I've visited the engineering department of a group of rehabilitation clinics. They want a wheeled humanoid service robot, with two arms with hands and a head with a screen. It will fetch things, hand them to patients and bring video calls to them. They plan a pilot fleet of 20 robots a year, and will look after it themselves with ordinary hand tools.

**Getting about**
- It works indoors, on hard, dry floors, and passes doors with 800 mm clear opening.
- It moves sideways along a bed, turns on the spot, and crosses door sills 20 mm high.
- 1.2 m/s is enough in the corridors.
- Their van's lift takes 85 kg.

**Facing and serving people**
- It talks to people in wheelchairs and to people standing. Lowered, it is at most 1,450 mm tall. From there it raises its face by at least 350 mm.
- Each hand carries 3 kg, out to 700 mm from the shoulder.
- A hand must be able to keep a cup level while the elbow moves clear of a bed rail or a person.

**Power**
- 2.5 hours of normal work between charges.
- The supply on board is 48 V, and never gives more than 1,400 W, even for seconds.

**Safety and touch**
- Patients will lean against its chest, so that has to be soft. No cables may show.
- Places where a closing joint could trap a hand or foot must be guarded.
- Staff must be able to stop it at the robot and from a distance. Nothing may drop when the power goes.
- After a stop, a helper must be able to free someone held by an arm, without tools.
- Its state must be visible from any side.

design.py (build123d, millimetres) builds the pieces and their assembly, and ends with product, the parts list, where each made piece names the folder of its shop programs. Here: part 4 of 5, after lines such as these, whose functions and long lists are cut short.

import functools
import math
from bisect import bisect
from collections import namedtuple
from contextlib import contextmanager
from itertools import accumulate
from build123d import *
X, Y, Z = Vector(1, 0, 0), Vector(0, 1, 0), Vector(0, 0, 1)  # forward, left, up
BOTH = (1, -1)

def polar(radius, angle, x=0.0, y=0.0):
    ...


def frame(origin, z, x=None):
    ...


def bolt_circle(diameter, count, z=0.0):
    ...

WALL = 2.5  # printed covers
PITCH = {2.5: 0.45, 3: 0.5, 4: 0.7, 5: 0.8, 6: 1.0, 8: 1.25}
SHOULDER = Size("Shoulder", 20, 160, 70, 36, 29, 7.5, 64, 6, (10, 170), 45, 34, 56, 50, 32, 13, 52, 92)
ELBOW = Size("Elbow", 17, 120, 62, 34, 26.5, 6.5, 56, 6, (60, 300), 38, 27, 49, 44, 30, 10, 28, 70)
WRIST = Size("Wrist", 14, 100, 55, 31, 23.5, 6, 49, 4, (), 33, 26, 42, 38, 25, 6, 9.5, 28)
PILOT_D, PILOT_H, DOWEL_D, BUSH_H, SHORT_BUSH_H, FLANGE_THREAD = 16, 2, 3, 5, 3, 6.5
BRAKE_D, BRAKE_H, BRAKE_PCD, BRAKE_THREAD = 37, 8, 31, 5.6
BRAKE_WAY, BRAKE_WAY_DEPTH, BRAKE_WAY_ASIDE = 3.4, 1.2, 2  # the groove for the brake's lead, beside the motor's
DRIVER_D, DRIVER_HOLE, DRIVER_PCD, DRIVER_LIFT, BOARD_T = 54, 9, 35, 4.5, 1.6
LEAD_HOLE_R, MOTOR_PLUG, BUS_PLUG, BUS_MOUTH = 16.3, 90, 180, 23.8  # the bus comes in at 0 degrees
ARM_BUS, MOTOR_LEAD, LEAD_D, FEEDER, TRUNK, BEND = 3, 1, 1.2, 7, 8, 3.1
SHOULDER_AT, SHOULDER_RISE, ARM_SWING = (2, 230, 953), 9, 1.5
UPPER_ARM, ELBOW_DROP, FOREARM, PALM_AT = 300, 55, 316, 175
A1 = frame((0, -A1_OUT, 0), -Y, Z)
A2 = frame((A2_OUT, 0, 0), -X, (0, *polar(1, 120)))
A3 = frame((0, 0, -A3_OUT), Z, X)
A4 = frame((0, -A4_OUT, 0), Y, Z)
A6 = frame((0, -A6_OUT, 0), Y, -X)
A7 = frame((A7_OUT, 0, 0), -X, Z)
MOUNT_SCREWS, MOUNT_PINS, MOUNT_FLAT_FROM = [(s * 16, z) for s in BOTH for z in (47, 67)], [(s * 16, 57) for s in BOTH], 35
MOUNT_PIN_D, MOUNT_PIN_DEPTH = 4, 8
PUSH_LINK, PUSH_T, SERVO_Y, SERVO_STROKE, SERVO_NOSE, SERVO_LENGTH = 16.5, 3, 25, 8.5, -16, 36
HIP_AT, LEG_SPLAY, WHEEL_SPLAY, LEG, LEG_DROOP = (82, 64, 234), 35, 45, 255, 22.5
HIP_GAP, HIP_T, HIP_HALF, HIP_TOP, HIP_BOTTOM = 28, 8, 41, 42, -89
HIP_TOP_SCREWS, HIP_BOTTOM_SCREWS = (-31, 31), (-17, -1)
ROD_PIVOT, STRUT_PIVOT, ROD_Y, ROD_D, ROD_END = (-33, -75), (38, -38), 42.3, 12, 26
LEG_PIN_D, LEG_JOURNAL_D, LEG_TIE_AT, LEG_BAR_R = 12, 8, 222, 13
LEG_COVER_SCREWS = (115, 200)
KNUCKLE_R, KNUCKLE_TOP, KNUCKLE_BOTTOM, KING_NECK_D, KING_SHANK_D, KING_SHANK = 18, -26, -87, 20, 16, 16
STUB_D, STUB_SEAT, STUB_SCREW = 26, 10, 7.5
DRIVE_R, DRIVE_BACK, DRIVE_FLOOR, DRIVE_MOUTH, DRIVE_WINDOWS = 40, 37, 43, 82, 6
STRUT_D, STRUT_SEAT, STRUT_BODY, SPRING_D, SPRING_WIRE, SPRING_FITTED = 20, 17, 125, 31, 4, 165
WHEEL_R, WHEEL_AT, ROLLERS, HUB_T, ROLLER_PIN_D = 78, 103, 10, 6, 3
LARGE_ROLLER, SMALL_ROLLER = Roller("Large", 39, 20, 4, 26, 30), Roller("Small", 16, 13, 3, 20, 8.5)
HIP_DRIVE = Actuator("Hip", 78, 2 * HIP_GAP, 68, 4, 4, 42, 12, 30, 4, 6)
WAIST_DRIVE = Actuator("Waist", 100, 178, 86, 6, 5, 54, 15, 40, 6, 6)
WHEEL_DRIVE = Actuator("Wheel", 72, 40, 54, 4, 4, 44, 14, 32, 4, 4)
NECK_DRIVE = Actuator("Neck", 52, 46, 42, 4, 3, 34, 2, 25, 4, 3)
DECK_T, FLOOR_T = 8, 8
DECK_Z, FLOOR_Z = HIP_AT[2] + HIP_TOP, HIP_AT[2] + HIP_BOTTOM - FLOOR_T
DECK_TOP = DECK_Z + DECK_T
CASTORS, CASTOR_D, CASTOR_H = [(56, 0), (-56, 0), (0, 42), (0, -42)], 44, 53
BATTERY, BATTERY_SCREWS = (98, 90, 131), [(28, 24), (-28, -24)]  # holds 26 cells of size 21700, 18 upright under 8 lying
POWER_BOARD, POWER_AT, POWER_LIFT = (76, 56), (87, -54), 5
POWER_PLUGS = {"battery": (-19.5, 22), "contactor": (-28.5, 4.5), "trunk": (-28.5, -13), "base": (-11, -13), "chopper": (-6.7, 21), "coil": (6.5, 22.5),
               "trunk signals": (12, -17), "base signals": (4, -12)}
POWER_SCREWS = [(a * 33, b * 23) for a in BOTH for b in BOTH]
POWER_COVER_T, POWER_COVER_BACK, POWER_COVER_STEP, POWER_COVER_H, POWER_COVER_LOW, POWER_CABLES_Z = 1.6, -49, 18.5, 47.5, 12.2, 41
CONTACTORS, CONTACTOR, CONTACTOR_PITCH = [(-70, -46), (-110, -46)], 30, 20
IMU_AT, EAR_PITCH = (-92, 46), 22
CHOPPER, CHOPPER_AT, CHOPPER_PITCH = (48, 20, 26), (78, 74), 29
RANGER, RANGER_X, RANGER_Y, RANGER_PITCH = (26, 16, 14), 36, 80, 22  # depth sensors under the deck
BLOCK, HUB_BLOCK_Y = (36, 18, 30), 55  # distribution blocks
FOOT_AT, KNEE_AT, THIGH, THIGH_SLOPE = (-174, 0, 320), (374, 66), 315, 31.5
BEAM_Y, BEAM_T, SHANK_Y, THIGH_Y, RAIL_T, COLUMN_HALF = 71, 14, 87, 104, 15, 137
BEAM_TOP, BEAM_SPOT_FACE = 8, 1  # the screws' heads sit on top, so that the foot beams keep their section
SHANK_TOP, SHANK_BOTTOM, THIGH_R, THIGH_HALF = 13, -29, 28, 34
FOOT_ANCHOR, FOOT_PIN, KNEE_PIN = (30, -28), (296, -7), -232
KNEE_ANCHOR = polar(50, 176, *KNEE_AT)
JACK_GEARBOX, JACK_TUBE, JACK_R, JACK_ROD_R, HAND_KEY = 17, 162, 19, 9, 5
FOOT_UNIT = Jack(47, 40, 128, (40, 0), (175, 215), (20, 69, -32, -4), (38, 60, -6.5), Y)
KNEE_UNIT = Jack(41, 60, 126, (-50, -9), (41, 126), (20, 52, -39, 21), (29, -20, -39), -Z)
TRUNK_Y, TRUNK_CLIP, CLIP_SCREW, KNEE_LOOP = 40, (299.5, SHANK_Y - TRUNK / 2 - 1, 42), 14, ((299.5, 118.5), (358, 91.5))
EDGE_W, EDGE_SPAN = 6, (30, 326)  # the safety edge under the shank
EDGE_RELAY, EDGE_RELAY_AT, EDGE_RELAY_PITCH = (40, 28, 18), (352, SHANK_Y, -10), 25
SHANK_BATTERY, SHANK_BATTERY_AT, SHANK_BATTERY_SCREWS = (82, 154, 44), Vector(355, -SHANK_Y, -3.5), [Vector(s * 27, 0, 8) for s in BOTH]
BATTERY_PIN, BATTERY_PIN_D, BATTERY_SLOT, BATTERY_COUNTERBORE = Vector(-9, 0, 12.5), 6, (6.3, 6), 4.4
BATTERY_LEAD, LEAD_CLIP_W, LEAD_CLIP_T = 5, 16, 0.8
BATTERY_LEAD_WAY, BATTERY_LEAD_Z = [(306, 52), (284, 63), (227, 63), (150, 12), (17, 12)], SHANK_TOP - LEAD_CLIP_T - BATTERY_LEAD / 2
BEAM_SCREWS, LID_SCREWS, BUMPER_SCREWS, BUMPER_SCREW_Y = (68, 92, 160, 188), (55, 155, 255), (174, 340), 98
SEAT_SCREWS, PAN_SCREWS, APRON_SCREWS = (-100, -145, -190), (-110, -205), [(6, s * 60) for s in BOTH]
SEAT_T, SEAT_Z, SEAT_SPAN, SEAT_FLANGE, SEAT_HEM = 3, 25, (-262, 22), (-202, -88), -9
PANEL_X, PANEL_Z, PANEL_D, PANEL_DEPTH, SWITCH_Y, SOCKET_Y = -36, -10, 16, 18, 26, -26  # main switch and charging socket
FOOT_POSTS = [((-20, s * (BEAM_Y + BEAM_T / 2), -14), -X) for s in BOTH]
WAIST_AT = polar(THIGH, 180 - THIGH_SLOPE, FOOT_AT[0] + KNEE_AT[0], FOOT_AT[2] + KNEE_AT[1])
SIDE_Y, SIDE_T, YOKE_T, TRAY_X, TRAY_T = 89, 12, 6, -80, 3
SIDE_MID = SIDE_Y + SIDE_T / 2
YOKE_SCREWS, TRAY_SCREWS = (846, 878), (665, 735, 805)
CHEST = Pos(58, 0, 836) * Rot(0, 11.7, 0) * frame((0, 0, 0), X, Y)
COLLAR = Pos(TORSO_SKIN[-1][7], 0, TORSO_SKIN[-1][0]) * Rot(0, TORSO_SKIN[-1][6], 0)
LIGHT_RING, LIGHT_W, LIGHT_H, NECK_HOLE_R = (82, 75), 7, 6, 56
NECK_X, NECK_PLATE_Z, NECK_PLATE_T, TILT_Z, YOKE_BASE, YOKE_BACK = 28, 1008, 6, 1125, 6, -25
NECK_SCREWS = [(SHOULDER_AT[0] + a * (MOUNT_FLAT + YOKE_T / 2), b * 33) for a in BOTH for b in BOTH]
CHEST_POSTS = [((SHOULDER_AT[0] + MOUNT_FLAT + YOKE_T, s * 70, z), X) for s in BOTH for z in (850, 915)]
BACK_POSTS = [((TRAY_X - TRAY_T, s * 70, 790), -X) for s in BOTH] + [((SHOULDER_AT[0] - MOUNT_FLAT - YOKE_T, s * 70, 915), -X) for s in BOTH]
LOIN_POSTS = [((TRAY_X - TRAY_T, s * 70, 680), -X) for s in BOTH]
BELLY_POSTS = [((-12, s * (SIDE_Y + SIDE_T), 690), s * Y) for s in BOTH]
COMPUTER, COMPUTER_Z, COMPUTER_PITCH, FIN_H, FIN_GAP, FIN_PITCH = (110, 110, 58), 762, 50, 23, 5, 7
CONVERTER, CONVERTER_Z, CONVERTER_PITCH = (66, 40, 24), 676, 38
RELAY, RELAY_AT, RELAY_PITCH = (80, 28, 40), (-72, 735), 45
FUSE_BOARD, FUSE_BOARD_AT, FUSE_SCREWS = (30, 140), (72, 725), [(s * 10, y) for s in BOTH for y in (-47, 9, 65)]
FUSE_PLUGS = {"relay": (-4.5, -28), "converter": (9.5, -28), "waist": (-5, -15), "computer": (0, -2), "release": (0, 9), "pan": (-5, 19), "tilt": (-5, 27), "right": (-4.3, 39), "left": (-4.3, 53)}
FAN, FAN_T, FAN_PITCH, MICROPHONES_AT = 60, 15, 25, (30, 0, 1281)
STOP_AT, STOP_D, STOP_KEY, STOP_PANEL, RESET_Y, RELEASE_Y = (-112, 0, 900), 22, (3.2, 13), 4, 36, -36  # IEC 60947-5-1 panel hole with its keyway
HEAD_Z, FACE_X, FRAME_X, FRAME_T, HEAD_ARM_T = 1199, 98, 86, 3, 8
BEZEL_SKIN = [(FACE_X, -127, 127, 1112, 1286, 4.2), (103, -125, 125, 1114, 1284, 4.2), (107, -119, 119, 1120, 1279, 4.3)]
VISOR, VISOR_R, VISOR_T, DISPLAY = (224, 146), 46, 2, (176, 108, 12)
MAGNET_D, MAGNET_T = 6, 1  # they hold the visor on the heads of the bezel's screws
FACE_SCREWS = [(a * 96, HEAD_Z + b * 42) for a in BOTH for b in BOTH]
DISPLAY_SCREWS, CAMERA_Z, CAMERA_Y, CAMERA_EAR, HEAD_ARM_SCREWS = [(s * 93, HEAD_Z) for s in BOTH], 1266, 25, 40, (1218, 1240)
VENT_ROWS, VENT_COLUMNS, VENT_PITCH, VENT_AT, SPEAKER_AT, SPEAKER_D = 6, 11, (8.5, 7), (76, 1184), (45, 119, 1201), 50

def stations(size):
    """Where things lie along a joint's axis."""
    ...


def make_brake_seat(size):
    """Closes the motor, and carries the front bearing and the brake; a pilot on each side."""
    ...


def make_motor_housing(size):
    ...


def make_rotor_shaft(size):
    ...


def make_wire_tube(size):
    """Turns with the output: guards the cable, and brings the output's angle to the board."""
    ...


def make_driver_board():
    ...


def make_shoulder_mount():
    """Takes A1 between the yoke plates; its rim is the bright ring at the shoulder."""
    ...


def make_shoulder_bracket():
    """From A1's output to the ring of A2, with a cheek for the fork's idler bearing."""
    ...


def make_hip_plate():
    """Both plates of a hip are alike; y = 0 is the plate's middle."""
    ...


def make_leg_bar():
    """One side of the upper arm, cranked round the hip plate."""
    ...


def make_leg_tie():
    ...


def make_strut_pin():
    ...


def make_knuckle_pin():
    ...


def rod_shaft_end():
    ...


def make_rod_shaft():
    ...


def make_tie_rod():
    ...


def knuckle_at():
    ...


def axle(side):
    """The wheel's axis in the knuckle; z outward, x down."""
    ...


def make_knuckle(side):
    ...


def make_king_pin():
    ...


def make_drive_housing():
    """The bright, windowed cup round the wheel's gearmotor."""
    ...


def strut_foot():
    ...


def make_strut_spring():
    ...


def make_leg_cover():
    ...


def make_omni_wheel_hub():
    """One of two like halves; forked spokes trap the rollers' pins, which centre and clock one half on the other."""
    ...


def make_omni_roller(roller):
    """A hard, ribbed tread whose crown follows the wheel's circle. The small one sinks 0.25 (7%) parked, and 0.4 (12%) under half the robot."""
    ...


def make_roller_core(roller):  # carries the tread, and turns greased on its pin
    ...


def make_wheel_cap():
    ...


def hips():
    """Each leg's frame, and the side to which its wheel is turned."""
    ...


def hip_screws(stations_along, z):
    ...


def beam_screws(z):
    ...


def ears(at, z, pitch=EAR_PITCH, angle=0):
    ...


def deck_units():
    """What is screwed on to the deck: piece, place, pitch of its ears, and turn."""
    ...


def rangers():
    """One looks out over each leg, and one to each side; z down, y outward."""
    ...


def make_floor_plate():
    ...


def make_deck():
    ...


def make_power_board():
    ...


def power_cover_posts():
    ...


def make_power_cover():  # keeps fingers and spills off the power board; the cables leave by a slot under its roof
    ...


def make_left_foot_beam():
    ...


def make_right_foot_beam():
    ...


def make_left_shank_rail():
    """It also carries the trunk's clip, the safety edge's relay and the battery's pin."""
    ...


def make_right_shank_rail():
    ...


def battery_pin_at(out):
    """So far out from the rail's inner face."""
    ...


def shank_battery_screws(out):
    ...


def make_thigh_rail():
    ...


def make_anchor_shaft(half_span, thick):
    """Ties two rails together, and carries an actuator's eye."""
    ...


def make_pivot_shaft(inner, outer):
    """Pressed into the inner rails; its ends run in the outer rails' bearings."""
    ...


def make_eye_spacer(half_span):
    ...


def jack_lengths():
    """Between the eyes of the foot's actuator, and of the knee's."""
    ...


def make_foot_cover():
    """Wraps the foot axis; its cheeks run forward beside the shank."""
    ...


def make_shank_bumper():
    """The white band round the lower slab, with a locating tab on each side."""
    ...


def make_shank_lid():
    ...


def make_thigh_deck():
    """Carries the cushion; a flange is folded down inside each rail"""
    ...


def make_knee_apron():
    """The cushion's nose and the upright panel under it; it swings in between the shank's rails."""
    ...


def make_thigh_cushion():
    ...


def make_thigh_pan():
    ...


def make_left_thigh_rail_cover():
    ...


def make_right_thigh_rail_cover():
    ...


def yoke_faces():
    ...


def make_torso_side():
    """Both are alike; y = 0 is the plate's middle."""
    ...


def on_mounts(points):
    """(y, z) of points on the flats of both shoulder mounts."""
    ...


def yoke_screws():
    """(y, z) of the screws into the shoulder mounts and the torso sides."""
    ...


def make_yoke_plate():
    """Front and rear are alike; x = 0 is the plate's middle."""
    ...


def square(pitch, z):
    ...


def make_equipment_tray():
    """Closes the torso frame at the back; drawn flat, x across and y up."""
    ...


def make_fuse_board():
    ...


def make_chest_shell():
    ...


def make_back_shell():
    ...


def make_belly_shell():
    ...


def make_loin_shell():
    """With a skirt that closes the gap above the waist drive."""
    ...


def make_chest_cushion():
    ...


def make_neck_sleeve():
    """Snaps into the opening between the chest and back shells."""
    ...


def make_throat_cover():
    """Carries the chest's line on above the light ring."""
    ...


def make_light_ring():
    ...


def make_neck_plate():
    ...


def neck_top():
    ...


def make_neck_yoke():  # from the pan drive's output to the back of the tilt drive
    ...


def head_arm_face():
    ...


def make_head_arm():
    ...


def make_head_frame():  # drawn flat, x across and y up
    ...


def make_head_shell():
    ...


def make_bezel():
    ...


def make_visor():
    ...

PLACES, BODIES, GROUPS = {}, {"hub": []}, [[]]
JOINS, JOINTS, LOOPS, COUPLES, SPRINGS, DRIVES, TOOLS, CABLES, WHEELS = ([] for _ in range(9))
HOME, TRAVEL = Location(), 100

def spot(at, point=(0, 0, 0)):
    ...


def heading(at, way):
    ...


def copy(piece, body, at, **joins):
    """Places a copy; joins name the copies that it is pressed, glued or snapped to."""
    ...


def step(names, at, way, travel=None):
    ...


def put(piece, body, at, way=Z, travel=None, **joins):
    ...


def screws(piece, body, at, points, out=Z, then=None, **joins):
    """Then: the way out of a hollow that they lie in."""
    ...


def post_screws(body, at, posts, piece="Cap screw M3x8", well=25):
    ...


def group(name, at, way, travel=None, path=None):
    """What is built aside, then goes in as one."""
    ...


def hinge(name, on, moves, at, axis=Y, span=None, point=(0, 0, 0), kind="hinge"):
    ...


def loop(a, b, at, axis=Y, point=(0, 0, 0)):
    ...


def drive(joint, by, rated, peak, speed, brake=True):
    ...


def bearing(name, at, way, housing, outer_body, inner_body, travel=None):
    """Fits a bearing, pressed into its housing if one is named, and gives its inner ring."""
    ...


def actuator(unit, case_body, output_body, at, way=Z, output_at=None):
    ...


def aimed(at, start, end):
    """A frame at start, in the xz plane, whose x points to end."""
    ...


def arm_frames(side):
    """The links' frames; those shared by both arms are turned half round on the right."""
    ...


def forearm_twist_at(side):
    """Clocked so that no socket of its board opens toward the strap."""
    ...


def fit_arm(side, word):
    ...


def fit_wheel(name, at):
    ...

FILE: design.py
def fit_leg(word, hip, side):
    arm, knuckle, wheel, damper, piston = (f"{word} {link}" for link in ("leg", "knuckle", "omni wheel", "strut", "strut rod"))
    arm_at, knuckle_frame = hip * Rot(0, LEG_DROOP, 0), hip * Pos(knuckle_at()[0], 0, knuckle_at()[1])
    strut_at, axle_at = aimed(hip, STRUT_PIVOT, strut_foot()) * Rot(0, 90, 0), knuckle_frame * axle(side)
    upper, lower = (at * frame((ROD_PIVOT[0], 0, ROD_PIVOT[1]), Y) for at in (hip, knuckle_frame))
    hip_drive = actuator(HIP_DRIVE, "hub", arm, hip * frame((0, -HIP_GAP, 0), Y, X), output_at=arm_at * frame((0, -HIP_GAP, 0), Y, X))
    plates = []
    for s in BOTH:
        plates.append(put("Hip plate", "hub", hip * Pos(0, s * (HIP_GAP + HIP_T / 2), 0), s * Y))
        screws("Button screw M4x16", "hub", hip * frame((0, 0, 0), s * Y, X), bolt_circle(HIP_DRIVE.pcd, HIP_DRIVE.count, HIP_GAP + HIP_T))
    with group(damper + " unit", strut_at, Z):
        strut = step([copy("Strut body", damper, strut_at), copy("Strut rod", piston, strut_at)], strut_at, Z)
        spring = put("Strut spring", damper, strut_at * Pos(0, 0, STRUT_SEAT), Z, 240)
        put("Spring collar", piston, strut_at * Pos(0, 0, STRUT_SEAT + SPRING_FITTED))
    put("Strut pin", "hub", hip * frame((STRUT_PIVOT[0], 0, STRUT_PIVOT[1]), Y), press=plates)
    with group(knuckle + " unit", strut_at, Z):
        block = put("Left-hand knuckle" if side > 0 else "Right-hand knuckle", knuckle, knuckle_frame)
        head = put("King pin", knuckle, knuckle_frame)
        screws("Cap screw M6x50", knuckle, knuckle_frame, [(0, 0, KNUCKLE_BOTTOM + 7)], -Z)
        put("Knuckle pin", knuckle, knuckle_frame * frame((0, 0, 0), Y), press=head)
        with group(wheel + " drive", axle_at, Z):
            put("Drive housing", knuckle, axle_at)
            wheel_drive = actuator(WHEEL_DRIVE, knuckle, wheel, axle_at * Pos(0, 0, DRIVE_FLOOR))
            screws("Cap screw M4x14", knuckle, axle_at, bolt_circle(WHEEL_DRIVE.pcd, WHEEL_DRIVE.count, DRIVE_BACK), -Z)
        screws("Cap screw M5x30", knuckle, axle_at, [(0, s * STUB_SCREW, 9 - KNUCKLE_R) for s in BOTH], -Z)
    put("Rod shaft", knuckle, lower, press=block)
    put("Rod shaft", "hub", upper, press=plates)
    for s, level in zip(BOTH, ("first", "second")):
        bar_at, rod = arm_at * Rot(90 - 90 * s, 0, 0), f"{word} {level} tie rod"
        with group(f"{arm} {level} bar", bar_at, Y):
            bar = put("Leg bar", arm, bar_at)
            put("Leg bush", arm, bar_at * frame((LEG, HIP_GAP, 0), Y), press=bar)
            if s > 0:
                put("Leg tie", arm, bar_at * frame((LEG_TIE_AT, 0, 0), Y), -Z)
        screws("Countersunk screw M5x16", arm, bar_at, [(LEG_TIE_AT, HIP_GAP + HIP_T, 0)], Y)
        screws("Countersunk screw M6x16", arm, bar_at * frame((0, 0, 0), Y, X), bolt_circle(HIP_DRIVE.out_pcd, HIP_DRIVE.out_count, HIP_GAP + HIP_DRIVE.proud + 6))
        rod_at = hip * Pos(ROD_PIVOT[0], s * ROD_Y, ROD_PIVOT[1]) * Rot(0, 90 + LEG_DROOP, 0)
        with group(rod + " unit", hip, s * Y):
            put("Tie rod", rod, rod_at)
            put("Rod end", rod, rod_at, -Z)
            put("Lock nut", rod, rod_at * Pos(0, 0, LEG - ROD_END))
            put("Rod end", rod, rod_at * Pos(0, 0, LEG) * Rot(180, 0, 0), -Z)
        screws("Button screw M5x8", "hub", upper, [(0, 0, s * rod_shaft_end())], s * Z)
        screws("Button screw M5x8", knuckle, lower, [(0, 0, s * rod_shaft_end())], s * Z)
        hinge(rod, "hub", rod, rod_at)  # its ends are ball joints
        loop(rod, knuckle, rod_at, point=(0, 0, LEG))
    put("Leg cover", arm, arm_at, Vector(1, 0, 1))
    screws("Tapping screw 2.9x38", arm, arm_at, [(x, s * (HIP_GAP + HIP_T / 2), -LEG_BAR_R) for x in LEG_COVER_SCREWS for s in BOTH], -Z)
    wheel_at = axle_at * Pos(0, 0, WHEEL_AT)
    with group(wheel + " unit", wheel_at, Z):
        outer_half = fit_wheel(wheel, wheel_at)
    screws("Cap screw M4x20", wheel, wheel_at, bolt_circle(WHEEL_DRIVE.out_pcd, WHEEL_DRIVE.out_count, HUB_T))
    put("Wheel cap", wheel, wheel_at, snap=outer_half)
    hinge(arm, "hub", arm, hip, Y, (-20, 25))
    hinge(knuckle, arm, knuckle, knuckle_frame)
    hinge(damper, "hub", damper, strut_at)
    hinge(piston, damper, piston, strut_at, Z, (-23.5, 35), (0, 0, STRUT_BODY - 9), "slide")
    hinge(wheel, knuckle, wheel, wheel_at, Z)
    loop(piston, knuckle, lower, Z)
    SPRINGS.append({"copy": spring, "from": [damper, spot(strut_at, (0, 0, STRUT_SEAT))], "to": [piston, spot(strut_at, (0, 0, STRUT_SEAT + SPRING_FITTED))]})
    drive(arm, hip_drive, 52, 120, 120)  # on the move its brake is open, and it yields under torque control, so that spring and damper work
    drive(wheel, wheel_drive, 10, 25, 780)


def fit_box(piece, body, at, pitch):
    put(piece, body, at)
    screws("Cap screw M3x8", body, at, ears((0, 0), 2, pitch))


def fit_hub():
    put("Floor plate", "hub", Pos(0, 0, FLOOR_Z))
    for s in BOTH:
        fit_box("Distribution block", "hub", Pos(0, s * HUB_BLOCK_Y, FLOOR_Z + FLOOR_T), EAR_PITCH)
    for word, (hip, side) in zip(LEG_NAMES, hips()):
        with group(word + " leg unit", hip, X):
            fit_leg(word, hip, side)
    screws("Button screw M4x16", "hub", HOME, hip_screws(HIP_BOTTOM_SCREWS, FLOOR_Z), -Z)
    with group("deck unit", HOME, Z):
        put("Deck", "hub", Pos(0, 0, DECK_Z))
        for at in rangers():
            fit_box("Depth sensor", "hub", at, RANGER_PITCH)
    screws("Countersunk screw M4x16", "hub", HOME, hip_screws(HIP_TOP_SCREWS, DECK_TOP))
    put("Battery", "hub", Pos(0, 0, FLOOR_Z + FLOOR_T))
    screws("Button screw M4x16", "hub", HOME, [(x, y, FLOOR_Z) for x, y in BATTERY_SCREWS], -Z)
    for x, y in CASTORS:
        step([copy(piece, "hub", Pos(x, y, FLOOR_Z)) for piece in ("Castor fork", "Castor wheel")], HOME, -Z)  # they swivel and roll
    posts = [(POWER_AT[0] + x, POWER_AT[1] + y, DECK_TOP) for x, y in POWER_SCREWS]
    screws("Board spacer", "hub", HOME, posts)
    put("Power board", "hub", Pos(*POWER_AT, DECK_TOP + POWER_LIFT))
    screws("Cap screw M3x12", "hub", Pos(0, 0, POWER_LIFT + BOARD_T), posts[1:3])
    put("Power board cover", "hub", Pos(*POWER_AT, DECK_TOP))
    post_screws("hub", Pos(*POWER_AT, DECK_TOP), power_cover_posts(), "Cap screw M3x16")
    for piece, at, pitch, angle in deck_units():
        fit_box(piece, "hub", Pos(*at, DECK_TOP) * Rot(0, 0, angle), pitch)


def fit_lift_actuator(name, on, anchor_body, at, length, stroke, way):
    case, rod = name + " actuator", name + " screw"
    word = name.split()[1].title()
    parts = step([copy(f"{word} actuator case", case, at), copy(f"{word} actuator rod", rod, at)], at, way)
    hinge(case, on, case, at)
    hinge(rod, case, rod, at, X, stroke, (JACK_TUBE - 9, 0, 0), "slide")
    loop(rod, anchor_body, at, point=(length, 0, 0))
    return parts


def cap_shafts(body, at, points, out):
    screws("End washer", body, at, points, out)
    screws("Countersunk screw M5x16", body, at, points, out)


def fit_column():
    def shaft(at, point):
        return at * frame((point[0], 0, point[1]), Y, Z)

    def rail(piece, body, at, face, s, pivot, pivot_body, pins=()):
        with group(f"{piece} {s}", at, s * Y if "shank" in piece else Y):
            out = s * Y if "shank" in piece else Y
            inner = bearing("Column bearing", at * frame(out * face, out), -Z, put(piece, body, at), body, pivot_body)
            for point in pins:  # pressed in from the inner face, until flush with the outer
                put("Dowel 6x40", body, at * frame(point, -out), press=f"{piece}-1")
        JOINS.append([inner, pivot, "press"])

    hinge("column foot", "hub", "shank", SHANK_AT, -Y, (0, 75))
    hinge("column knee", "shank", "thigh", THIGH_AT, Y, (-6, 109))
    with group("foot", HOME, Z):
        put("Left foot beam", "hub", SHANK_AT)
        foot_pivot = put("Foot pivot shaft", "hub", shaft(SHANK_AT, (0, 0)), -Z, press="Left foot beam-1")
        put("Foot anchor shaft", "hub", shaft(SHANK_AT, FOOT_ANCHOR), -Z)
        put("Foot eye spacer", "hub", shaft(SHANK_AT, FOOT_ANCHOR), -Z)
        # The screw's lever is 30 to 41; the torques are those at the shortest
        drive("column foot", fit_lift_actuator("column foot", "shank", "hub", FOOT_JACK, jack_lengths()[0], (-19, 67), -Y), 270, 450, 20)
        put("Foot eye spacer", "hub", shaft(SHANK_AT, FOOT_ANCHOR) * Rot(180, 0, 0))
        put("Right foot beam", "hub", SHANK_AT, -Y, press=foot_pivot)
        for s in BOTH:
            cap_shafts("hub", SHANK_AT, [(FOOT_ANCHOR[0], s * (BEAM_Y + BEAM_T), FOOT_ANCHOR[1])], s * Y)
    screws("Button screw M6x50", "hub", HOME, beam_screws(FOOT_AT[2] + BEAM_TOP - BEAM_SPOT_FACE))
    rail("Left shank rail", "shank", SHANK_AT, SHANK_Y, 1, foot_pivot, "hub", [battery_pin_at(RAIL_T)])
    put("Shank eye spacer", "shank", shaft(SHANK_AT, FOOT_PIN), X)
    put("Trunk clip", "shank", SHANK_AT * Pos(*TRUNK_CLIP), -Y)
    screws("Button screw M4x10", "shank", SHANK_AT * Pos(*TRUNK_CLIP), [(CLIP_SCREW, TRUNK / 2, 0)], -Y)
    fit_box("Safety edge relay", "shank", SHANK_AT * frame(EDGE_RELAY_AT, -Y, X), EDGE_RELAY_PITCH)
    put("Shank anchor shaft", "shank", shaft(SHANK_AT, FOOT_PIN), -Z)
    put("Shank anchor shaft", "shank", shaft(SHANK_AT, KNEE_ANCHOR), -Z)
    knee_pivot = put("Knee pivot shaft", "shank", shaft(SHANK_AT, KNEE_AT), -Z, press="Left shank rail-1")
    put("Shank eye spacer", "shank", shaft(SHANK_AT, KNEE_ANCHOR), -Z)
    # The screw's lever is 23 to 50; the torques are those at the shortest
    drive("column knee", fit_lift_actuator("column knee", "thigh", "shank", KNEE_JACK, jack_lengths()[1], (-3.5, 82.5), -Y), 200, 340, 40)
    for point in (FOOT_PIN, KNEE_ANCHOR):
        put("Shank eye spacer", "shank", shaft(SHANK_AT, point) * Rot(180, 0, 0))
    rail("Right shank rail", "shank", SHANK_AT, SHANK_Y, -1, foot_pivot, "hub")
    JOINS.append([knee_pivot, "Right shank rail-1", "press"])
    for s in BOTH:
        cap_shafts("shank", SHANK_AT, [(x, s * (SHANK_Y + RAIL_T), z) for x, z in (FOOT_PIN, KNEE_ANCHOR)], s * Y)
    put("Shank battery", "shank", SHANK_AT * Pos(SHANK_BATTERY_AT), X)
    screws("Cap screw M4x20", "shank", SHANK_AT, shank_battery_screws(RAIL_T - BATTERY_COUNTERBORE), -Y)
    with group("lid", SHANK_AT, Y, path=[Z * 8, Y * 220]):
        lid, way = put("Shank lid", "shank", SHANK_AT * Pos(0, 0, SHANK_TOP)), [Vector(*point, BATTERY_LEAD_Z) for point in BATTERY_LEAD_WAY[-3:]]
        for a, b in zip(way, way[1:]):
            put("Battery lead clip", "shank", SHANK_AT * frame((a + b) / 2, Z, b - a), -Z, glue=lid)  # bonded with two-part acrylic
    screws("Countersunk screw M3x8", "shank", SHANK_AT, [(x, s * (SHANK_Y + RAIL_T / 2), SHANK_TOP + SEAT_T) for x in LID_SCREWS for s in BOTH])
    put("Safety edge", "shank", SHANK_AT, X, 320, glue=["Left shank rail-1", "Right shank rail-1"])
    put("Shank bumper", "shank", SHANK_AT, X)
    for s in BOTH:
        screws("Countersunk screw M3x8", "shank", SHANK_AT, [(x, s * BUMPER_SCREW_Y, SHANK_BOTTOM - 3) for x in BUMPER_SCREWS], -Z, s * Y * 60)
    with group("foot cover", SHANK_AT, -X):
        put("Foot cover", "hub", SHANK_AT)
        for piece, y in (("Main switch", SWITCH_Y), ("Charging socket", SOCKET_Y)):
            put(piece, "hub", SHANK_AT * frame((PANEL_X, y, PANEL_Z), -X))
            put("Panel nut", "hub", SHANK_AT * frame((PANEL_X + WALL, y, PANEL_Z), X))
    post_screws("hub", SHANK_AT, FOOT_POSTS)
    rail("Thigh rail", "thigh", THIGH_AT, THIGH_Y, 1, knee_pivot, "shank")
    put("Thigh eye spacer", "thigh", shaft(THIGH_AT, (KNEE_PIN, 0)), X)
    put("Thigh anchor shaft", "thigh", shaft(THIGH_AT, (KNEE_PIN, 0)), -Z)
    put("Thigh eye spacer", "thigh", shaft(THIGH_AT, (KNEE_PIN, 0)) * Rot(180, 0, 0))
    with group("torso frame", HOME, -Y):
        fit_torso_frame()
    rail("Thigh rail", "thigh", THIGH_AT * Rot(180, 0, 0), THIGH_Y, -1, knee_pivot, "shank")
    with group("seat", THIGH_AT, Z + X * 0.1):
        with group("apron", THIGH_AT, Z):
            apron = put("Knee apron", "thigh", THIGH_AT)
            screws("Insert M3", "thigh", THIGH_AT, [(x, y, SEAT_Z - SEAT_T) for x, y in APRON_SCREWS], press=apron)  # melted in
        seat = put("Thigh deck", "thigh", THIGH_AT)
        screws("Countersunk screw M3x8", "thigh", THIGH_AT, [(x, y, SEAT_Z) for x, y in APRON_SCREWS])
        put("Thigh cushion", "thigh", THIGH_AT * Pos(0, 0, SEAT_Z), glue=seat)
    put("Thigh pan", "thigh", THIGH_AT, -Z, 30)
    for s, own in zip(BOTH, ("Left", "Right")):
        outer = THIGH_AT * frame((0, s * (THIGH_Y + RAIL_T), 0), s * Y, X)
        cap_shafts("thigh", outer, [(KNEE_PIN, 0, 0)], Z)
        screws("Countersunk screw M6x25", "thigh", outer * Pos(-THIGH, 0, 0), bolt_circle(WAIST_DRIVE.out_pcd, WAIST_DRIVE.out_count))
        screws("Button screw M4x10", "thigh", outer, [(x, 0, -10) for x in SEAT_SCREWS])
        put(f"{own} thigh rail cover", "thigh", THIGH_AT, s * Y)
        screws("Countersunk screw M3x12", "thigh", THIGH_AT, [(x, s * (THIGH_Y + RAIL_T / 2), -THIGH_HALF) for x in PAN_SCREWS], -Z)

def fit_torso_frame():
    waist = Pos(WAIST_AT[0], 0, WAIST_AT[1])
    unit = frame((0, -SIDE_Y, 0), Y, X)
    hinge("waist", "thigh", "torso", waist, Y, (-30, 30))
    drive("waist", actuator(WAIST_DRIVE, "torso", "thigh", waist * unit, output_at=waist * Rot(0, THIGH_SLOPE, 0) * unit), 174, 350, 30)
    for s in BOTH:
        put("Torso side", "torso", Pos(0, s * SIDE_MID, 0), s * Y)
        screws("Countersunk screw M5x20", "torso", waist * frame((0, 0, 0), s * Y, X), bolt_circle(WAIST_DRIVE.pcd, WAIST_DRIVE.count, SIDE_Y + SIDE_T))


def fit_torso():
    front, rear = yoke_faces()
    put("Yoke plate", "torso", Pos(rear - YOKE_T / 2, 0, 0), -X)
    mounts = [put("Shoulder mount", "torso", arm_frames(s)[0] * A1, -Z) for s in BOTH]
    put("Yoke plate", "torso", Pos(front + YOKE_T / 2, 0, 0), X)
    for s, face in zip(BOTH, (front, rear)):
        for y, z in on_mounts(MOUNT_PINS):
            screws("Spring pin 4x14", "torso", HOME, [(face - s * MOUNT_PIN_DEPTH, y, z)], s * X, press=mounts[y < 0])
        screws("Countersunk screw M5x16" if s > 0 else "Button screw M5x16", "torso", HOME, [(face + s * YOKE_T, y, z) for y, z in yoke_screws()], s * X)
    with group("computer tray", HOME, -X):
        put("Equipment tray", "torso", TRAY_AT)
        put("Computer", "torso", TRAY_AT * Pos(0, COMPUTER_Z, TRAY_T))
        screws("Button screw M4x10", "torso", TRAY_AT, [(y, z, 0) for y, z in square(COMPUTER_PITCH, COMPUTER_Z)], -Z)
        fit_box("Converter", "torso", TRAY_AT * Pos(0, CONVERTER_Z, TRAY_T), CONVERTER_PITCH)
        fit_box("Safety relay", "torso", TRAY_AT * Pos(*RELAY_AT, TRAY_T) * Rot(0, 0, 90), RELAY_PITCH)
        board_at, posts = TRAY_AT * Pos(*FUSE_BOARD_AT, TRAY_T), [(y, z, 0) for y, z in FUSE_SCREWS]
        screws("Board spacer", "torso", board_at, posts)
        put("Fuse board", "torso", board_at * Pos(0, 0, POWER_LIFT))
        screws("Cap screw M3x12", "torso", board_at * Pos(0, 0, POWER_LIFT + BOARD_T), posts)
        put("Fan", "torso", TRAY_AT * Pos(0, COMPUTER_Z, -FAN_T), -Z)
        screws("Button screw M3x18", "torso", TRAY_AT, [(y, z, -FAN_T) for y, z in square(FAN_PITCH, COMPUTER_Z)[::3]], -Z)
    screws("Button screw M4x10", "torso", TRAY_AT, [(s * SIDE_MID, z, 0) for s in BOTH for z in TRAY_SCREWS], -Z)
    with group("neck base", HOME, Z):
        plate = put("Neck plate", "torso", Pos(0, 0, NECK_PLATE_Z))
        screws("Cable bush", "torso", HOME, [(x, 0, NECK_PLATE_Z - 0.5) for x in (NECK_X, -18)], glue=plate)
        drive("neck pan", actuator(NECK_DRIVE, "torso", "neck", Pos(NECK_X, 0, NECK_PLATE_Z + NECK_PLATE_T)), 4, 9, 90)
        screws("Countersunk screw M3x12", "torso", Pos(NECK_X, 0, 0), bolt_circle(NECK_DRIVE.pcd, NECK_DRIVE.count, NECK_PLATE_Z), -Z)
    screws("Cap screw M3x12", "torso", HOME, [(x, y, NECK_PLATE_Z + NECK_PLATE_T) for x, y in NECK_SCREWS])
    yoke = put("Neck yoke", "neck", NECK_AT)
    put("Neck cable bush", "neck", NECK_AT * Pos(0, 0, PILOT_H + 0.3), glue=yoke)
    screws("Cap screw M3x12", "neck", NECK_AT, bolt_circle(NECK_DRIVE.out_pcd, NECK_DRIVE.out_count, YOKE_BASE))
    drive("neck tilt", actuator(NECK_DRIVE, "neck", "head", TILT_AT), 4, 9, 90)
    screws("Cap screw M3x12", "neck", TILT_AT, bolt_circle(NECK_DRIVE.pcd, NECK_DRIVE.count, -YOKE_BASE), -Z)
    put("Head arm", "head", HOME, Y)
    screws("Cap screw M3x12", "head", TILT_AT, bolt_circle(NECK_DRIVE.out_pcd, NECK_DRIVE.out_count, NECK_DRIVE.length + NECK_DRIVE.proud + HEAD_ARM_T))
    hinge("neck pan", "torso", "neck", NECK_AT, Z, (-90, 90))
    hinge("neck tilt", "neck", "head", TILT_AT, Z, (-25, 25))
    with group("back", HOME, -X, 200):
        put("Back shell", "torso", HOME)
        for button, nut, y in (("Emergency stop button", "Stop button nut", 0), ("Reset button", "Panel nut", RESET_Y), ("Release button", "Panel nut", RELEASE_Y)):
            put(button, "torso", Pos(0, y, 0) * frame(STOP_AT, -X, Z))
            put(nut, "torso", Pos(STOP_PANEL, y, 0) * frame(STOP_AT, X))
    post_screws("torso", HOME, BACK_POSTS)
    for piece, way, posts in (("Chest shell", X, CHEST_POSTS), ("Loin shell", -X, LOIN_POSTS), ("Belly shell", X, BELLY_POSTS)):
        put(piece, "torso", HOME, way, 150)
        post_screws("torso", HOME, posts)
    with group("collar", HOME, Z, path=[COLLAR.z_axis.direction * 12, Z * 52, X * 18.5 + Z * 17, Z * 190]):
        neck_sleeve = put("Neck sleeve", "torso", HOME, snap=["Chest shell-1", "Back shell-1"])
        put("LED strip", "torso", COLLAR * Pos(0, 0, 1.5), Z - X * 0.3, glue=neck_sleeve)
        put("Light ring", "torso", COLLAR * Pos(0, 0, 1.5), Z - X * 0.15, glue=neck_sleeve)
        put("Throat cover", "torso", HOME, COLLAR.z_axis.direction, 30, glue=neck_sleeve)
    put("Chest cushion", "torso", CHEST, glue="Chest shell-1")  # hook-and-loop tape, so that it peels off the shell's screws


def fit_head():
    x, y, z = SPEAKER_AT
    with group("head shell", HOME, Z):
        shell = put("Head shell", "head", HOME)
        screws("Insert M3", "head", FACE_AT, [(*screw, 0) for screw in FACE_SCREWS], press=shell)  # melted in
        for s in BOTH:
            put("Speaker", "head", frame((x, s * y, z), -s * Y), travel=30, glue=shell)
        put("Microphone array", "head", Pos(*MICROPHONES_AT), -Z, 30, glue=shell)
    put("Head frame", "head", FACE_AT)
    front = FACE_AT * Pos(0, 0, FRAME_T)
    screws("Countersunk screw M4x12", "head", front, [(head_arm_face() + HEAD_ARM_T / 2, height, 0) for height in HEAD_ARM_SCREWS])
    put("Display", "head", front * Pos(0, HEAD_Z, 0))
    put("Stereo camera", "head", front * Pos(0, CAMERA_Z, 0))
    screws("Cap screw M3x8", "head", front, [(*screw, 2) for screw in DISPLAY_SCREWS] + [(s * CAMERA_EAR, CAMERA_Z, 2) for s in BOTH])
    put("Bezel", "head", HOME, X)
    seat = BEZEL_SKIN[-1][0] - VISOR_T - FRAME_X
    screws("Countersunk screw M3x25", "head", FACE_AT, [(*screw, seat - MAGNET_T) for screw in FACE_SCREWS])
    with group("visor", FACE_AT, Z):
        visor = put("Visor", "head", FACE_AT * Pos(0, HEAD_Z, seat))
        for k, screw in enumerate(FACE_SCREWS):
            put("Visor magnet", "head", FACE_AT * frame((*screw, seat), -Z), glue=visor, magnet=f"Countersunk screw M3x25-{k + 1}")


ARM_LINKS = ("shoulder", "fork", "upper arm", "elbow link", "forearm", "wrist link", "hand")
LEG_NAMES = ("front left", "front right", "rear left", "rear right")
SHANK_AT = Pos(*FOOT_AT)
THIGH_AT = SHANK_AT * Pos(KNEE_AT[0], 0, KNEE_AT[1]) * Rot(0, THIGH_SLOPE, 0)
FOOT_JACK = aimed(SHANK_AT, FOOT_PIN, FOOT_ANCHOR)
KNEE_JACK = aimed(SHANK_AT, polar(KNEE_PIN, -THIGH_SLOPE, *KNEE_AT), KNEE_ANCHOR)
TRAY_AT, FACE_AT = frame((TRAY_X - TRAY_T, 0, 0), X, Y), frame((FRAME_X, 0, 0), X, Y)
NECK_AT, TILT_AT = Pos(NECK_X, 0, neck_top()), frame((NECK_X, YOKE_BACK, TILT_Z), Y, X)


def copies(piece, shape):
    return [at * shape for at in PLACES[piece]]


# ======== Cables
def run(body, at, *points):
    return [(body, Vector(*spot(at, point))) for point in points]


def cable(diameter, *runs, colour="black"):
    """Straight from corner to corner, and bent at each to just over three diameters."""
    corners = [corner for part in runs for corner in part]
    ways = [(b[1] - a[1]).normalized() for a, b in zip(corners, corners[1:])]
    through = [(*corners[0], ways[0])]
    for (body, corner), before, after in zip(corners[1:], ways, ways[1:]):
        leg = BEND * diameter * math.tan(math.radians(before.get_angle(after)) / 2)
        through += [(body, corner - before * leg, before), (body, corner + after * leg, after)] if leg > 0.1 else [(body, corner, after)]
    through.append((*corners[-1], ways[-1]))
    CABLES.append({"d": diameter, "finish": colour + " rubber", "through": [[body, spot(HOME, point), heading(HOME, way)] for body, point, way in through]})


def twin_lead(diameter, corners, apart=Y):
    for s, colour in zip(BOTH, ("red", "black")):
        cable(diameter, [(body, point + apart * (s * 0.55 * diameter)) for body, point in corners], colour=colour)


def from_fuse_board(name, x):
    """From a plug on the fuse board straight forward to x."""
    y, z = (a + b for a, b in zip(FUSE_BOARD_AT, FUSE_PLUGS[name]))
    return [(TRAY_X + POWER_LIFT + BOARD_T + 1, y, z), (x, y, z)]


def lay_arm_cables(side, word):
    """One bus from driver to driver, through each joint's wire tube; a flat lead from each driver to its motor, and one to its brake."""
    mount, shoulder, upper, elbow, wrist = arm_frames(side)
    links = ["torso", *(f"{word} {link}" for link in ARM_LINKS)]
    joints = [(SHOULDER, mount * A1), (SHOULDER, shoulder * A2), (ELBOW, shoulder * A3), (ELBOW, upper * A4), (WRIST, forearm_twist_at(side)), (WRIST, wrist * A6), (WRIST, wrist * A7)]
    ways = [(HOME, [*from_fuse_board(word, -8 - 4 * side), (0, side * 66, 900), (2, side * 66, 972)]),
            (shoulder, [(0, -33, 0), (-12, -33, 19.5)]),
            (shoulder, [(79, 0, 0), (79, 3, -22), (75.3, 8, -33), (75.3, 8, -42), (61, 3, -56)]),
            (upper, [(0, 0, 150), (0, 36, 106), (9, 36, 88), (9, 36, 72), (0, 37.2, 56)]),
            (elbow, [(0, -side * 43.8, 0), (0, -side * 43.8, -32), (7, -side * 22, -48), (22, 31, -58) if side > 0 else (14, 0, -88)]),
            (wrist, [(-184, 0, 0), (-144, 33, 0), (-75, 33, 0)]),
            (wrist, [(0, -40.8, 0), (24, -40.8, 0), (34, -34.5, 0), (43.5, -18.7, 0), (45, -18.7, 33.3)])]
    coming = []
    for k, ((size, at), (way_at, way), link, reach) in enumerate(zip(joints, ways, links, (39.7, 38.2, 33.7, 33.7, 36.7, 33.7, 33.3))):
        z, plug, groove = stations(size), DRIVER_D / 2 - 1.3, (size.body - BRAKE_WAY_DEPTH) / 2
        top, leads_at = z.board + BOARD_T + 1.6, at * Rot(0, 0, MOTOR_PLUG)
        round_board = [(plug + 3.6, 0, z.back + 1.2), (plug + 3.6, 0, top), (plug, 0, top)]
        cable(ARM_BUS, coming, run(link, way_at, *way), run(link, at, (reach, 0, top), (BUS_MOUTH, 0, top)))
        cable(MOTOR_LEAD, run(link, leads_at, (LEAD_HOLE_R, 0, z.rear - 0.7), (LEAD_HOLE_R, 0, z.back + 1.2), *round_board))
        cable(MOTOR_LEAD, run(link, leads_at * Pos(0, BRAKE_WAY_ASIDE), (BRAKE_D / 2, 0, z.brake + 4), (groove, 0, z.brake + 6.5), (groove, 0, z.back - 3), *round_board))
        coming = run(link, at * Rot(0, 0, BUS_PLUG), (17, 0, top), (-1.8, 0, top + 5), (-1.8, 0, z.rear)) + run(links[k + 1], at, (0, 0, 6))
    palm_at, hand = wrist * Rot(-side * SHOULDER_RISE, 0, 0) * Pos(PALM_AT, 0, 0), links[-1]
    cable(ARM_BUS, coming, run(hand, palm_at, (-36, 0, 0), (-36, SERVO_Y - 7.5, 0)))
    cable(ARM_BUS, run(hand, palm_at, *((-22, s * (SERVO_Y - 7.5), 0) for s in BOTH)))


def lay_base_cables():
    def from_plug(name):
        x, y = (a + b for a, b in zip(POWER_AT, POWER_PLUGS[name]))
        return run("hub", HOME, (x, y, DECK_TOP + POWER_LIFT + BOARD_T + 1), (x, y, slot))

    floor, slot, trunk, base = FLOOR_Z + FLOOR_T, DECK_TOP + POWER_CABLES_Z, -66, -57
    battery, block, y, contactor = floor + BATTERY[2], floor + BLOCK[2], HUB_BLOCK_Y, CONTACTORS[0][0] + CONTACTOR / 2
    cable(FEEDER, from_plug("battery"), run("hub", HOME, (12, -35, slot), (12, -35, battery)))
    tail = PANEL_X + PANEL_DEPTH
    cable(3, run("hub", SHANK_AT, (tail - 4, SWITCH_Y - 6.5, PANEL_Z), (tail - 4, SOCKET_Y + 6.5, PANEL_Z)))
    cable(4, run("hub", SHANK_AT, (tail, SOCKET_Y, PANEL_Z - 4), (10, SOCKET_Y, PANEL_Z - 9), (22, SOCKET_Y, -7)),
          run("hub", HOME, (-34, -29, FOOT_AT[2] - 7), (-34, -29, battery)))
    link = [(SHANK_BATTERY_AT.X - SHANK_BATTERY[0] / 2, BATTERY_LEAD_WAY[0][1]), *BATTERY_LEAD_WAY]
    cable(BATTERY_LEAD, run("shank", SHANK_AT, *((*point, BATTERY_LEAD_Z) for point in link)), run("hub", SHANK_AT, (link[-1][0], -52, BATTERY_LEAD_Z)),
          run("hub", HOME, (-14, -33, FOOT_AT[2]), (-14, -33, battery)))
    cable(FEEDER, from_plug("contactor"), run("hub", HOME, (20, -49, slot), (-35, -49, 300), (contactor, -49, 300)))
    cable(4, from_plug("coil"), run("hub", HOME, (70, -42, slot), (20, -41, slot), (-35, -39, 300), (contactor, -39, 300)))
    for diameter, lane in ((FEEDER, -49), (4, -39)):
        cable(diameter, run("hub", HOME, (contactor - CONTACTOR, lane, 300), (CONTACTORS[1][0] + CONTACTOR / 2, lane, 300)))
    cable(FEEDER, from_plug("base"), run("hub", HOME, (48, base, slot), (4.5, base, slot), (4.5, base, block)))
    for diameter, name, lane in ((4, "trunk", trunk), (3, "base", base)):  # under the cover each forks to its signal plug
        cable(diameter, from_plug(name + " signals"), run("hub", HOME, (POWER_AT[0] + POWER_COVER_BACK, lane, slot)))
    lying, beside = DECK_TOP + 2.1, BATTERY[0] / 2 + FEEDER
    cable(4, from_plug("chopper"), run("hub", HOME, (62, -28.5, slot), (30, -28.5, slot), (-30, -23, lying), (-60, -23, lying), (-60, 68, lying), (26, 68, lying),
                                       (CHOPPER_AT[0] - CHOPPER[0] / 2, 70, 298)))
    cable(FEEDER, run("hub", HOME, (BLOCK[0] / 2, -50, floor + 18), (beside, -50, floor + 4), (beside, 50, floor + 4), (BLOCK[0] / 2, 50, floor + 18)))
    for at in rangers()[:4]:  # from the hip drive's second socket
        cable(3, run("hub", at, (0, -RANGER[1] / 2, 5), (0, 12 - RANGER_X, 5)))
    for at in rangers()[4:]:
        cable(3, run("hub", at, (0, -RANGER[1] / 2, 7), (0, y + 7 - RANGER_Y, 7), (0, y + 7 - RANGER_Y, DECK_Z - block)))
    cable(3, run("hub", HOME, (4.5, 52, block), (4.5, 57, 250), (-10, 63, 270), (-10, 63, 292), (-58, 63, 292), (IMU_AT[0] + 16, IMU_AT[1] + 8, 292)))
    for word, (hip, side) in zip(LEG_NAMES, hips()):
        x, y = math.copysign(13, hip.position.X), math.copysign(HUB_BLOCK_Y, hip.position.Y)
        knuckle_frame = hip * Pos(knuckle_at()[0], 0, knuckle_at()[1])
        cable(5, run("hub", HOME, (x, y, block), (x, y, HIP_AT[2])), run("hub", hip, (-HIP_DRIVE.d / 2, side * 18, 0)))
        cable(4, run("hub", hip, (HIP_DRIVE.d / 2, side * 20, 0), (48, side * 20, 0)), run(word + " leg", hip * Rot(0, LEG_DROOP, 0), (90, side * 20, 28), (215, side * 20, 22)),
              run(word + " knuckle", knuckle_frame, (11, side * 22, 16), (11, side * 22, -34.4)), run(word + " knuckle", knuckle_frame * axle(side), (-24, 0, 27), (-24, 0, DRIVE_FLOOR)))
    cable(TRUNK, from_plug("trunk"), run("hub", HOME, (-151, trunk, 321)), run("shank", HOME, (-151, TRUNK_Y, 321)),
          run("column foot actuator", FOOT_JACK, (FOOT_UNIT.driver_span[1], TRUNK_Y, -26)))


def lay_column_cables():
    (x, y, _), outlet, waist = TRUNK_CLIP, FOOT_UNIT.driver_span[0], Pos(WAIST_AT[0], 0, WAIST_AT[1])
    (turn_x, turn_z), back_y, relay = KNEE_LOOP[1], y - 2 * BEND * TRUNK - 4, EDGE_RELAY_AT[0] - EDGE_RELAY[0] / 2
    cable(TRUNK, run("column foot actuator", FOOT_JACK, (outlet, 64.5, -25), (85, 64.5, -21)),
          run("shank", SHANK_AT, (266, y, 8.3), (x, y, 8.3), *((a, y, b) for a, b in KNEE_LOOP)), run("thigh", SHANK_AT, (turn_x, back_y, turn_z)),
          run("column knee actuator", KNEE_JACK, (KNEE_UNIT.driver_span[1], back_y, 15)))
    cable(3, run("column foot actuator", FOOT_JACK, (outlet, 62, -14), (85, 62, -14)), run("shank", SHANK_AT, (270, 73, 9.5), (312, 73, 9.5), (relay, 73, -2)))
    cable(2, run("shank", SHANK_AT, (relay, 76, -17), (315, 76, -17), *((315, lane, SHANK_BOTTOM - EDGE_W / 2) for lane in (76, SHANK_Y))))
    cable(TRUNK, run("column knee actuator", KNEE_JACK, (JACK_GEARBOX, TRUNK_Y, -20)), run("thigh", THIGH_AT, (-262, TRUNK_Y, -17)),
          run("thigh", waist, (10, 48, -57), (-36, 56, -57)), run("torso", waist, (-63, 64, -6), (-42, 70, 46)),
          run("torso", HOME, *((TRAY_X + POWER_LIFT + BOARD_T + 2.6, FUSE_BOARD_AT[0], FUSE_BOARD_AT[1] - FUSE_BOARD[1] / 2 - drop) for drop in (25, 0))))


def lay_torso_cables():
    ports, flank, lid = TRAY_X + 30, COMPUTER[0] / 2, TRAY_X + COMPUTER[2]
    top, bottom, rear = COMPUTER_Z + flank, COMPUTER_Z - flank, TRAY_X - TRAY_T - FAN_T / 2
    (y, z), relay, (stop_x, _, stop_z), can = RELAY_AT, TRAY_X + RELAY[2], STOP_AT, from_fuse_board("computer", -40)
    for diameter, *points in [
            (5, *from_fuse_board("waist", -25), (-25, 58, 660), (WAIST_AT[0] + 14, 58, 625), (WAIST_AT[0] + 8, 58, WAIST_AT[1] + WAIST_DRIVE.d / 2 - 0.5)),
            (4, *from_fuse_board("converter", -38), (-38, 20, CONVERTER_Z), (TRAY_X + CONVERTER[2], 20, CONVERTER_Z)),
            (3, (TRAY_X + CONVERTER[2], -20, CONVERTER_Z + 10), (-42, -20, CONVERTER_Z + 10), (-42, -20, bottom)),  # computer's supply
            (4, *can, (-40, flank, can[0][2])),  # four CAN lines
            (4, *from_fuse_board("relay", -46), (-14, 20, z - 34), (-14, y, z - 30), (relay, y, z - 30)),
            (3, (relay, y, z + 20), (-8, y, z + 20), (-8, -45, z + 20), (lid, -45, z + 20)),  # stop signal and watchdog
            (3, (-51, y, z + RELAY[0] / 2), (-51, y, stop_z), (-51, 0, stop_z), (stop_x + 48, 0, stop_z)),  # stop button
            (3, (-66, y, z + RELAY[0] / 2), (-66, y, 850), (-78, RESET_Y, 860), (-78, RESET_Y, stop_z), (stop_x + PANEL_DEPTH, RESET_Y, stop_z)),  # reset button
            (3, *from_fuse_board("release", -12), (-12, 66, 800), (-12, RELEASE_Y, 845), (-12, RELEASE_Y, stop_z), (stop_x + PANEL_DEPTH, RELEASE_Y, stop_z)),  # release button
            (LEAD_D, (rear, 0, COMPUTER_Z + FAN / 2), (rear, 0, 832), (ports, 0, 832), (ports, 0, top)),  # fan
            (3, *from_fuse_board("pan", 4), (4, 40, 760), (-18, 3, 960), (-18, 3, 1035), (NECK_X - NECK_DRIVE.d / 2, 3, 1035)),
            (LEAD_D, (ports, -12, top), (ports, -12, 872), (-18, -12, 872), (-18, -4, 960), (-18, -4, 1040), spot(COLLAR, (-44, 0, -14)), spot(COLLAR, (-44, 0, 3)), spot(COLLAR, (6.5 - LIGHT_RING[0], 0, 3)))]:
        (cable if diameter > LEAD_D else twin_lead)(diameter, run("torso", HOME, *points))
    back = FRAME_X + FRAME_T
    cable(3, run("torso", HOME, *from_fuse_board("tilt", 16), (NECK_X, 2.2, 960)), run("neck", HOME, (NECK_X, 2.2, neck_top()), (NECK_X, 2.2, TILT_Z - NECK_DRIVE.d / 2)))
    cable(4, run("torso", HOME, (ports, -32, top), (ports, -32, 880), (NECK_X, -1.6, 880)), run("neck", HOME, (NECK_X, -1.6, 1080), (-6, -1.6, 1092), (-6, -1.6, 1140)),
          run("head", HOME, (10, -20, 1190), (back, -20, 1190)))
    cable(3, run("head", HOME, (back, 0, 1226), (66, 0, 1226), (66, 0, CAMERA_Z - 2), (back, 0, CAMERA_Z - 2)))
    x, _, height = MICROPHONES_AT
    cable(3, run("head", HOME, (back, -12, 1226), (x + 12, -12, 1226), (x + 12, -12, height - 4)))
    for s in BOTH:
        twin_lead(LEAD_D, run("head", HOME, (x - 16, s * 12, height - 4), (x - 16, s * 12, SPEAKER_AT[2]), (SPEAKER_AT[0], s * (SPEAKER_AT[1] - 17), SPEAKER_AT[2])), X)


def lay_cables():
    lay_base_cables()
    lay_column_cables()
    lay_torso_cables()
    lay_arm_cables(1, "left")
    lay_arm_cables(-1, "right")


# ======== The product
ALUMINIUM, HARD_ALUMINIUM, SHEET, NYLON = "aluminium 6061-T6", "aluminium 7075-T6", "aluminium 5052-H32", "PA12"
STAINLESS, TUBE_STEEL, SHAFT_STEEL = "stainless steel 303", "stainless steel 304", "alloy steel 42CrMo4"
TREAD = "TPU"  # wheel grade, 95 Shore A
WHITE, LIGHT, GREY, DARK, BLACK, BRIGHT = "#e4e5e4 paint", "#cfd0d0 paint", "#4b4947 paint", "#242625 paint", "black anodised aluminium", "aluminium"
# Through a lossless gear the brakes hold 64, 48 and 20 N m. Driven back at 75% they slip at 85, 64 and 27, under each joint's peak
BRAKE, WRIST_BRAKE = (f"spring-applied holding brake 37 x 8, {torque} N m, 48 V" for torque in (0.4, 0.2))
FOOT_LIFT, KNEE_LIFT = (f"ball screw linear actuator 48 V {watts} W, {unit.frame} mm frame servo motor, 9 kN rated at {speed} mm/s, 15 kN peak, 86 stroke, {closed} closed, "
                        "with driver, brake, absolute encoder and a self-holding hand drive"
                        for unit, watts, speed, closed in ((FOOT_UNIT, 150, 12.5, 248), (KNEE_UNIT, 400, 35, 186)))
SERVO = "lead screw linear servo actuator 48 V 8 W, 300 N, 8.5 stroke, with driver, encoder and a second supply input on which it retracts"
STRUT = "coil-over damper 20 x 190, 58 stroke"
CASTOR = "swivel castor 44 mm, M8 stem"
SEALED_BEARING = "deep groove ball bearing 6802-2RZ C3, 15 x 24 x 5"
ROLLER_BEARING = "cylindrical roller bearing NJ203, 17 x 40 x 12"
ACTUATORS = {"Hip": "twin-flange servo actuator 48 V 150 W, strain wave size 20 (CSG), 160:1, with driver, torque sensor, brake and absolute encoder",
             "Waist": "twin-flange servo actuator 48 V 300 W, a size 25 strain wave gear (CSG, 160:1, 87 N m) at each end, with driver, brake and absolute encoder",
             "Wheel": "flat servo motor 48 V 150 W with 25:1 planetary gearbox, driver, 0.15 N m brake and encoder",
             "Neck": "hollow servo actuator 48 V 20 W, 100:1, with driver, brake and absolute encoder"}


def reducer(size):
    return (f"strain wave reducer size {size.gear}, {size.ratio}:1: component set CSG-{size.gear}-{size.ratio}-2A, "
            f"cased to order {size.od} x {size.length} with integral crossed roller bearing and lip seal")


def motor(size):
    return f"frameless motor {size.stator} x {size.stack}, 48 V"


def threads(points, way, size, depth, male=False):
    return [{"male": male, "d": size, "pitch": PITCH.get(size, 1), "from": list(p), "to": list(Vector(p) + way * depth)} for p in points]


def case_threads(unit, twin=False):
    ends = [(0, Z), (unit.length, -Z)][:1 + twin]
    return [t for z, way in ends for t in threads(bolt_circle(unit.pcd, unit.count, z), way, unit.screw, 2.5 * unit.screw)]


def output_threads(unit, twin=False):
    ends = [(unit.length + unit.proud, -Z), (-unit.proud, Z)][:1 + twin]
    return [t for z, way in ends for t in threads(bolt_circle(unit.out_pcd, unit.out_count, z), way, unit.out_screw, 2.5 * unit.out_screw)]


def made(folder, material, finish):
    return {"folder": folder, "material": material, "finish": finish}


def bought(name, grams=None, finish=None, tapped_holes=None):
    return {word: value for word, value in (("bought", name), ("grams", grams), ("finish", finish), ("threads", tapped_holes)) if value}


def both_arms(**moves):
    return {f"{word} {joint.replace('_', ' ')}": value for word in ("left", "right") for joint, value in moves.items()}


if __name__ == "__main__":
    fit_hub()
    fit_column()
    fit_torso()
    fit_head()
    fit_arm(1, "left")
    fit_arm(-1, "right")
    lay_cables()
    assembly = Compound(children=[
        *copies("Floor plate", make_floor_plate()),  # Floor plate
        *copies("Deck", make_deck()),  # Deck
        *copies("Hip plate", make_hip_plate()),  # Hip plate
        *copies("Leg bar", make_leg_bar()),  # Leg bar
        *copies("Left-hand knuckle", make_knuckle(1)),  # Left-hand knuckle
        *copies("Right-hand knuckle", make_knuckle(-1)),  # Right-hand knuckle
        *copies("King pin", make_king_pin()),  # King pin
        *copies("Drive housing", make_drive_housing()),  # Drive housing
        *copies("Leg tie", make_leg_tie()),  # Leg tie
        *copies("Strut pin", make_strut_pin()),  # Strut pin
        *copies("Knuckle pin", make_knuckle_pin()),  # Knuckle pin
        *copies("Rod shaft", make_rod_shaft()),  # Rod shaft
        *copies("Tie rod", make_tie_rod()),  # Tie rod
        *copies("Strut spring", make_strut_spring()),  # Strut spring
        *copies("Leg cover", make_leg_cover()),  # Leg cover
        *copies("Omni wheel hub", make_omni_wheel_hub()),  # Omni wheel hub
        *copies("Large omni roller", make_omni_roller(LARGE_ROLLER)),  # Large omni roller
        *copies("Small omni roller", make_omni_roller(SMALL_ROLLER)),  # Small omni roller
        *copies("Large roller core", make_roller_core(LARGE_ROLLER)),  # Large roller core
        *copies("Small roller core", make_roller_core(SMALL_ROLLER)),  # Small roller core
        *copies("Wheel cap", make_wheel_cap()),  # Wheel cap
        *copies("Power board", make_power_board()),  # Power board
        *copies("Power board cover", make_power_cover()),  # Power board cover
        *copies("Fuse board", make_fuse_board()),  # Fuse board
        *copies("Left foot beam", make_left_foot_beam()),  # Left foot beam
        *copies("Right foot beam", make_right_foot_beam()),  # Right foot beam
        *copies("Left shank rail", make_left_shank_rail()),  # Left shank rail
        *copies("Right shank rail", make_right_shank_rail()),  # Right shank rail
        *copies("Thigh rail", make_thigh_rail()),  # Thigh rail
        *copies("Foot pivot shaft", make_pivot_shaft(BEAM_Y, SHANK_Y)),  # Foot pivot shaft
        *copies("Knee pivot shaft", make_pivot_shaft(SHANK_Y, THIGH_Y)),  # Knee pivot shaft
        *copies("Foot anchor shaft", make_anchor_shaft(BEAM_Y, BEAM_T)),  # Foot anchor shaft
        *copies("Foot eye spacer", make_eye_spacer(BEAM_Y)),  # Foot eye spacer
        *copies("Shank anchor shaft", make_anchor_shaft(SHANK_Y, RAIL_T)),  # Shank anchor shaft
        *copies("Shank eye spacer", make_eye_spacer(SHANK_Y)),  # Shank eye spacer
        *copies("Thigh anchor shaft", make_anchor_shaft(THIGH_Y, RAIL_T)),  # Thigh anchor shaft
        *copies("Thigh eye spacer", make_eye_spacer(THIGH_Y)),  # Thigh eye spacer
        *copies("Foot cover", make_foot_cover()),  # Foot cover

        *copies("Shank bumper", make_shank_bumper()),  # Shank bumper
        *copies("Shank lid", make_shank_lid()),  # Shank lid
        *copies("Thigh deck", make_thigh_deck()),  # Thigh deck
        *copies("Knee apron", make_knee_apron()),  # Knee apron
        *copies("Thigh cushion", make_thigh_cushion()),  # Thigh cushion
        *copies("Thigh pan", make_thigh_pan()),  # Thigh pan
        *copies("Left thigh rail cover", make_left_thigh_rail_cover()),  # Left thigh rail cover
        *copies("Right thigh rail cover", make_right_thigh_rail_cover()),  # Right thigh rail cover
        *copies("Torso side", make_torso_side()),  # Torso side
        *copies("Yoke plate", make_yoke_plate()),  # Yoke plate
        *copies("Neck plate", make_neck_plate()),  # Neck plate
        *copies("Neck yoke", make_neck_yoke()),  # Neck yoke
        *copies("Head arm", make_head_arm()),  # Head arm
        *copies("Shoulder mount", make_shoulder_mount()),  # Shoulder mount
        *copies("Equipment tray", make_equipment_tray()),  # Equipment tray
        *copies("Head frame", make_head_frame()),  # Head frame
        *copies("Chest shell", make_chest_shell()),  # Chest shell
        *copies("Back shell", make_back_shell()),  # Back shell
        *copies("Belly shell", make_belly_shell()),  # Belly shell
        *copies("Loin shell", make_loin_shell()),  # Loin shell
        *copies("Neck sleeve", make_neck_sleeve()),  # Neck sleeve
        *copies("Throat cover", make_throat_cover()),  # Throat cover
        *copies("Head shell", make_head_shell()),  # Head shell
        *copies("Bezel", make_bezel()),  # Bezel
        *copies("Chest cushion", make_chest_cushion()),  # Chest cushion
        *copies("Light ring", make_light_ring()),  # Light ring
        *copies("Visor", make_visor()),  # Visor
        *copies("Shoulder motor housing", make_motor_housing(SHOULDER)),  # Shoulder motor housing
        *copies("Shoulder brake seat", make_brake_seat(SHOULDER)),  # Shoulder brake seat
        *copies("Shoulder rotor shaft", make_rotor_shaft(SHOULDER)),  # Shoulder rotor shaft
        *copies("Shoulder wire tube", make_wire_tube(SHOULDER)),  # Shoulder wire tube
        *copies("Elbow motor housing", make_motor_housing(ELBOW)),  # Elbow motor housing
        *copies("Elbow brake seat", make_brake_seat(ELBOW)),  # Elbow brake seat
        *copies("Elbow rotor shaft", make_rotor_shaft(ELBOW)),  # Elbow rotor shaft
        *copies("Elbow wire tube", make_wire_tube(ELBOW)),  # Elbow wire tube
        *copies("Wrist motor housing", make_motor_housing(WRIST)),  # Wrist motor housing
        *copies("Wrist brake seat", make_brake_seat(WRIST)),  # Wrist brake seat
        *copies("Wrist rotor shaft", make_rotor_shaft(WRIST)),  # Wrist rotor shaft
        *copies("Wrist wire tube", make_wire_tube(WRIST)),  # Wrist wire tube
        *copies("Joint driver board", make_driver_board()),  # Joint driver board
        *copies("Shoulder bracket", make_shoulder_bracket()),  # Shoulder bracket
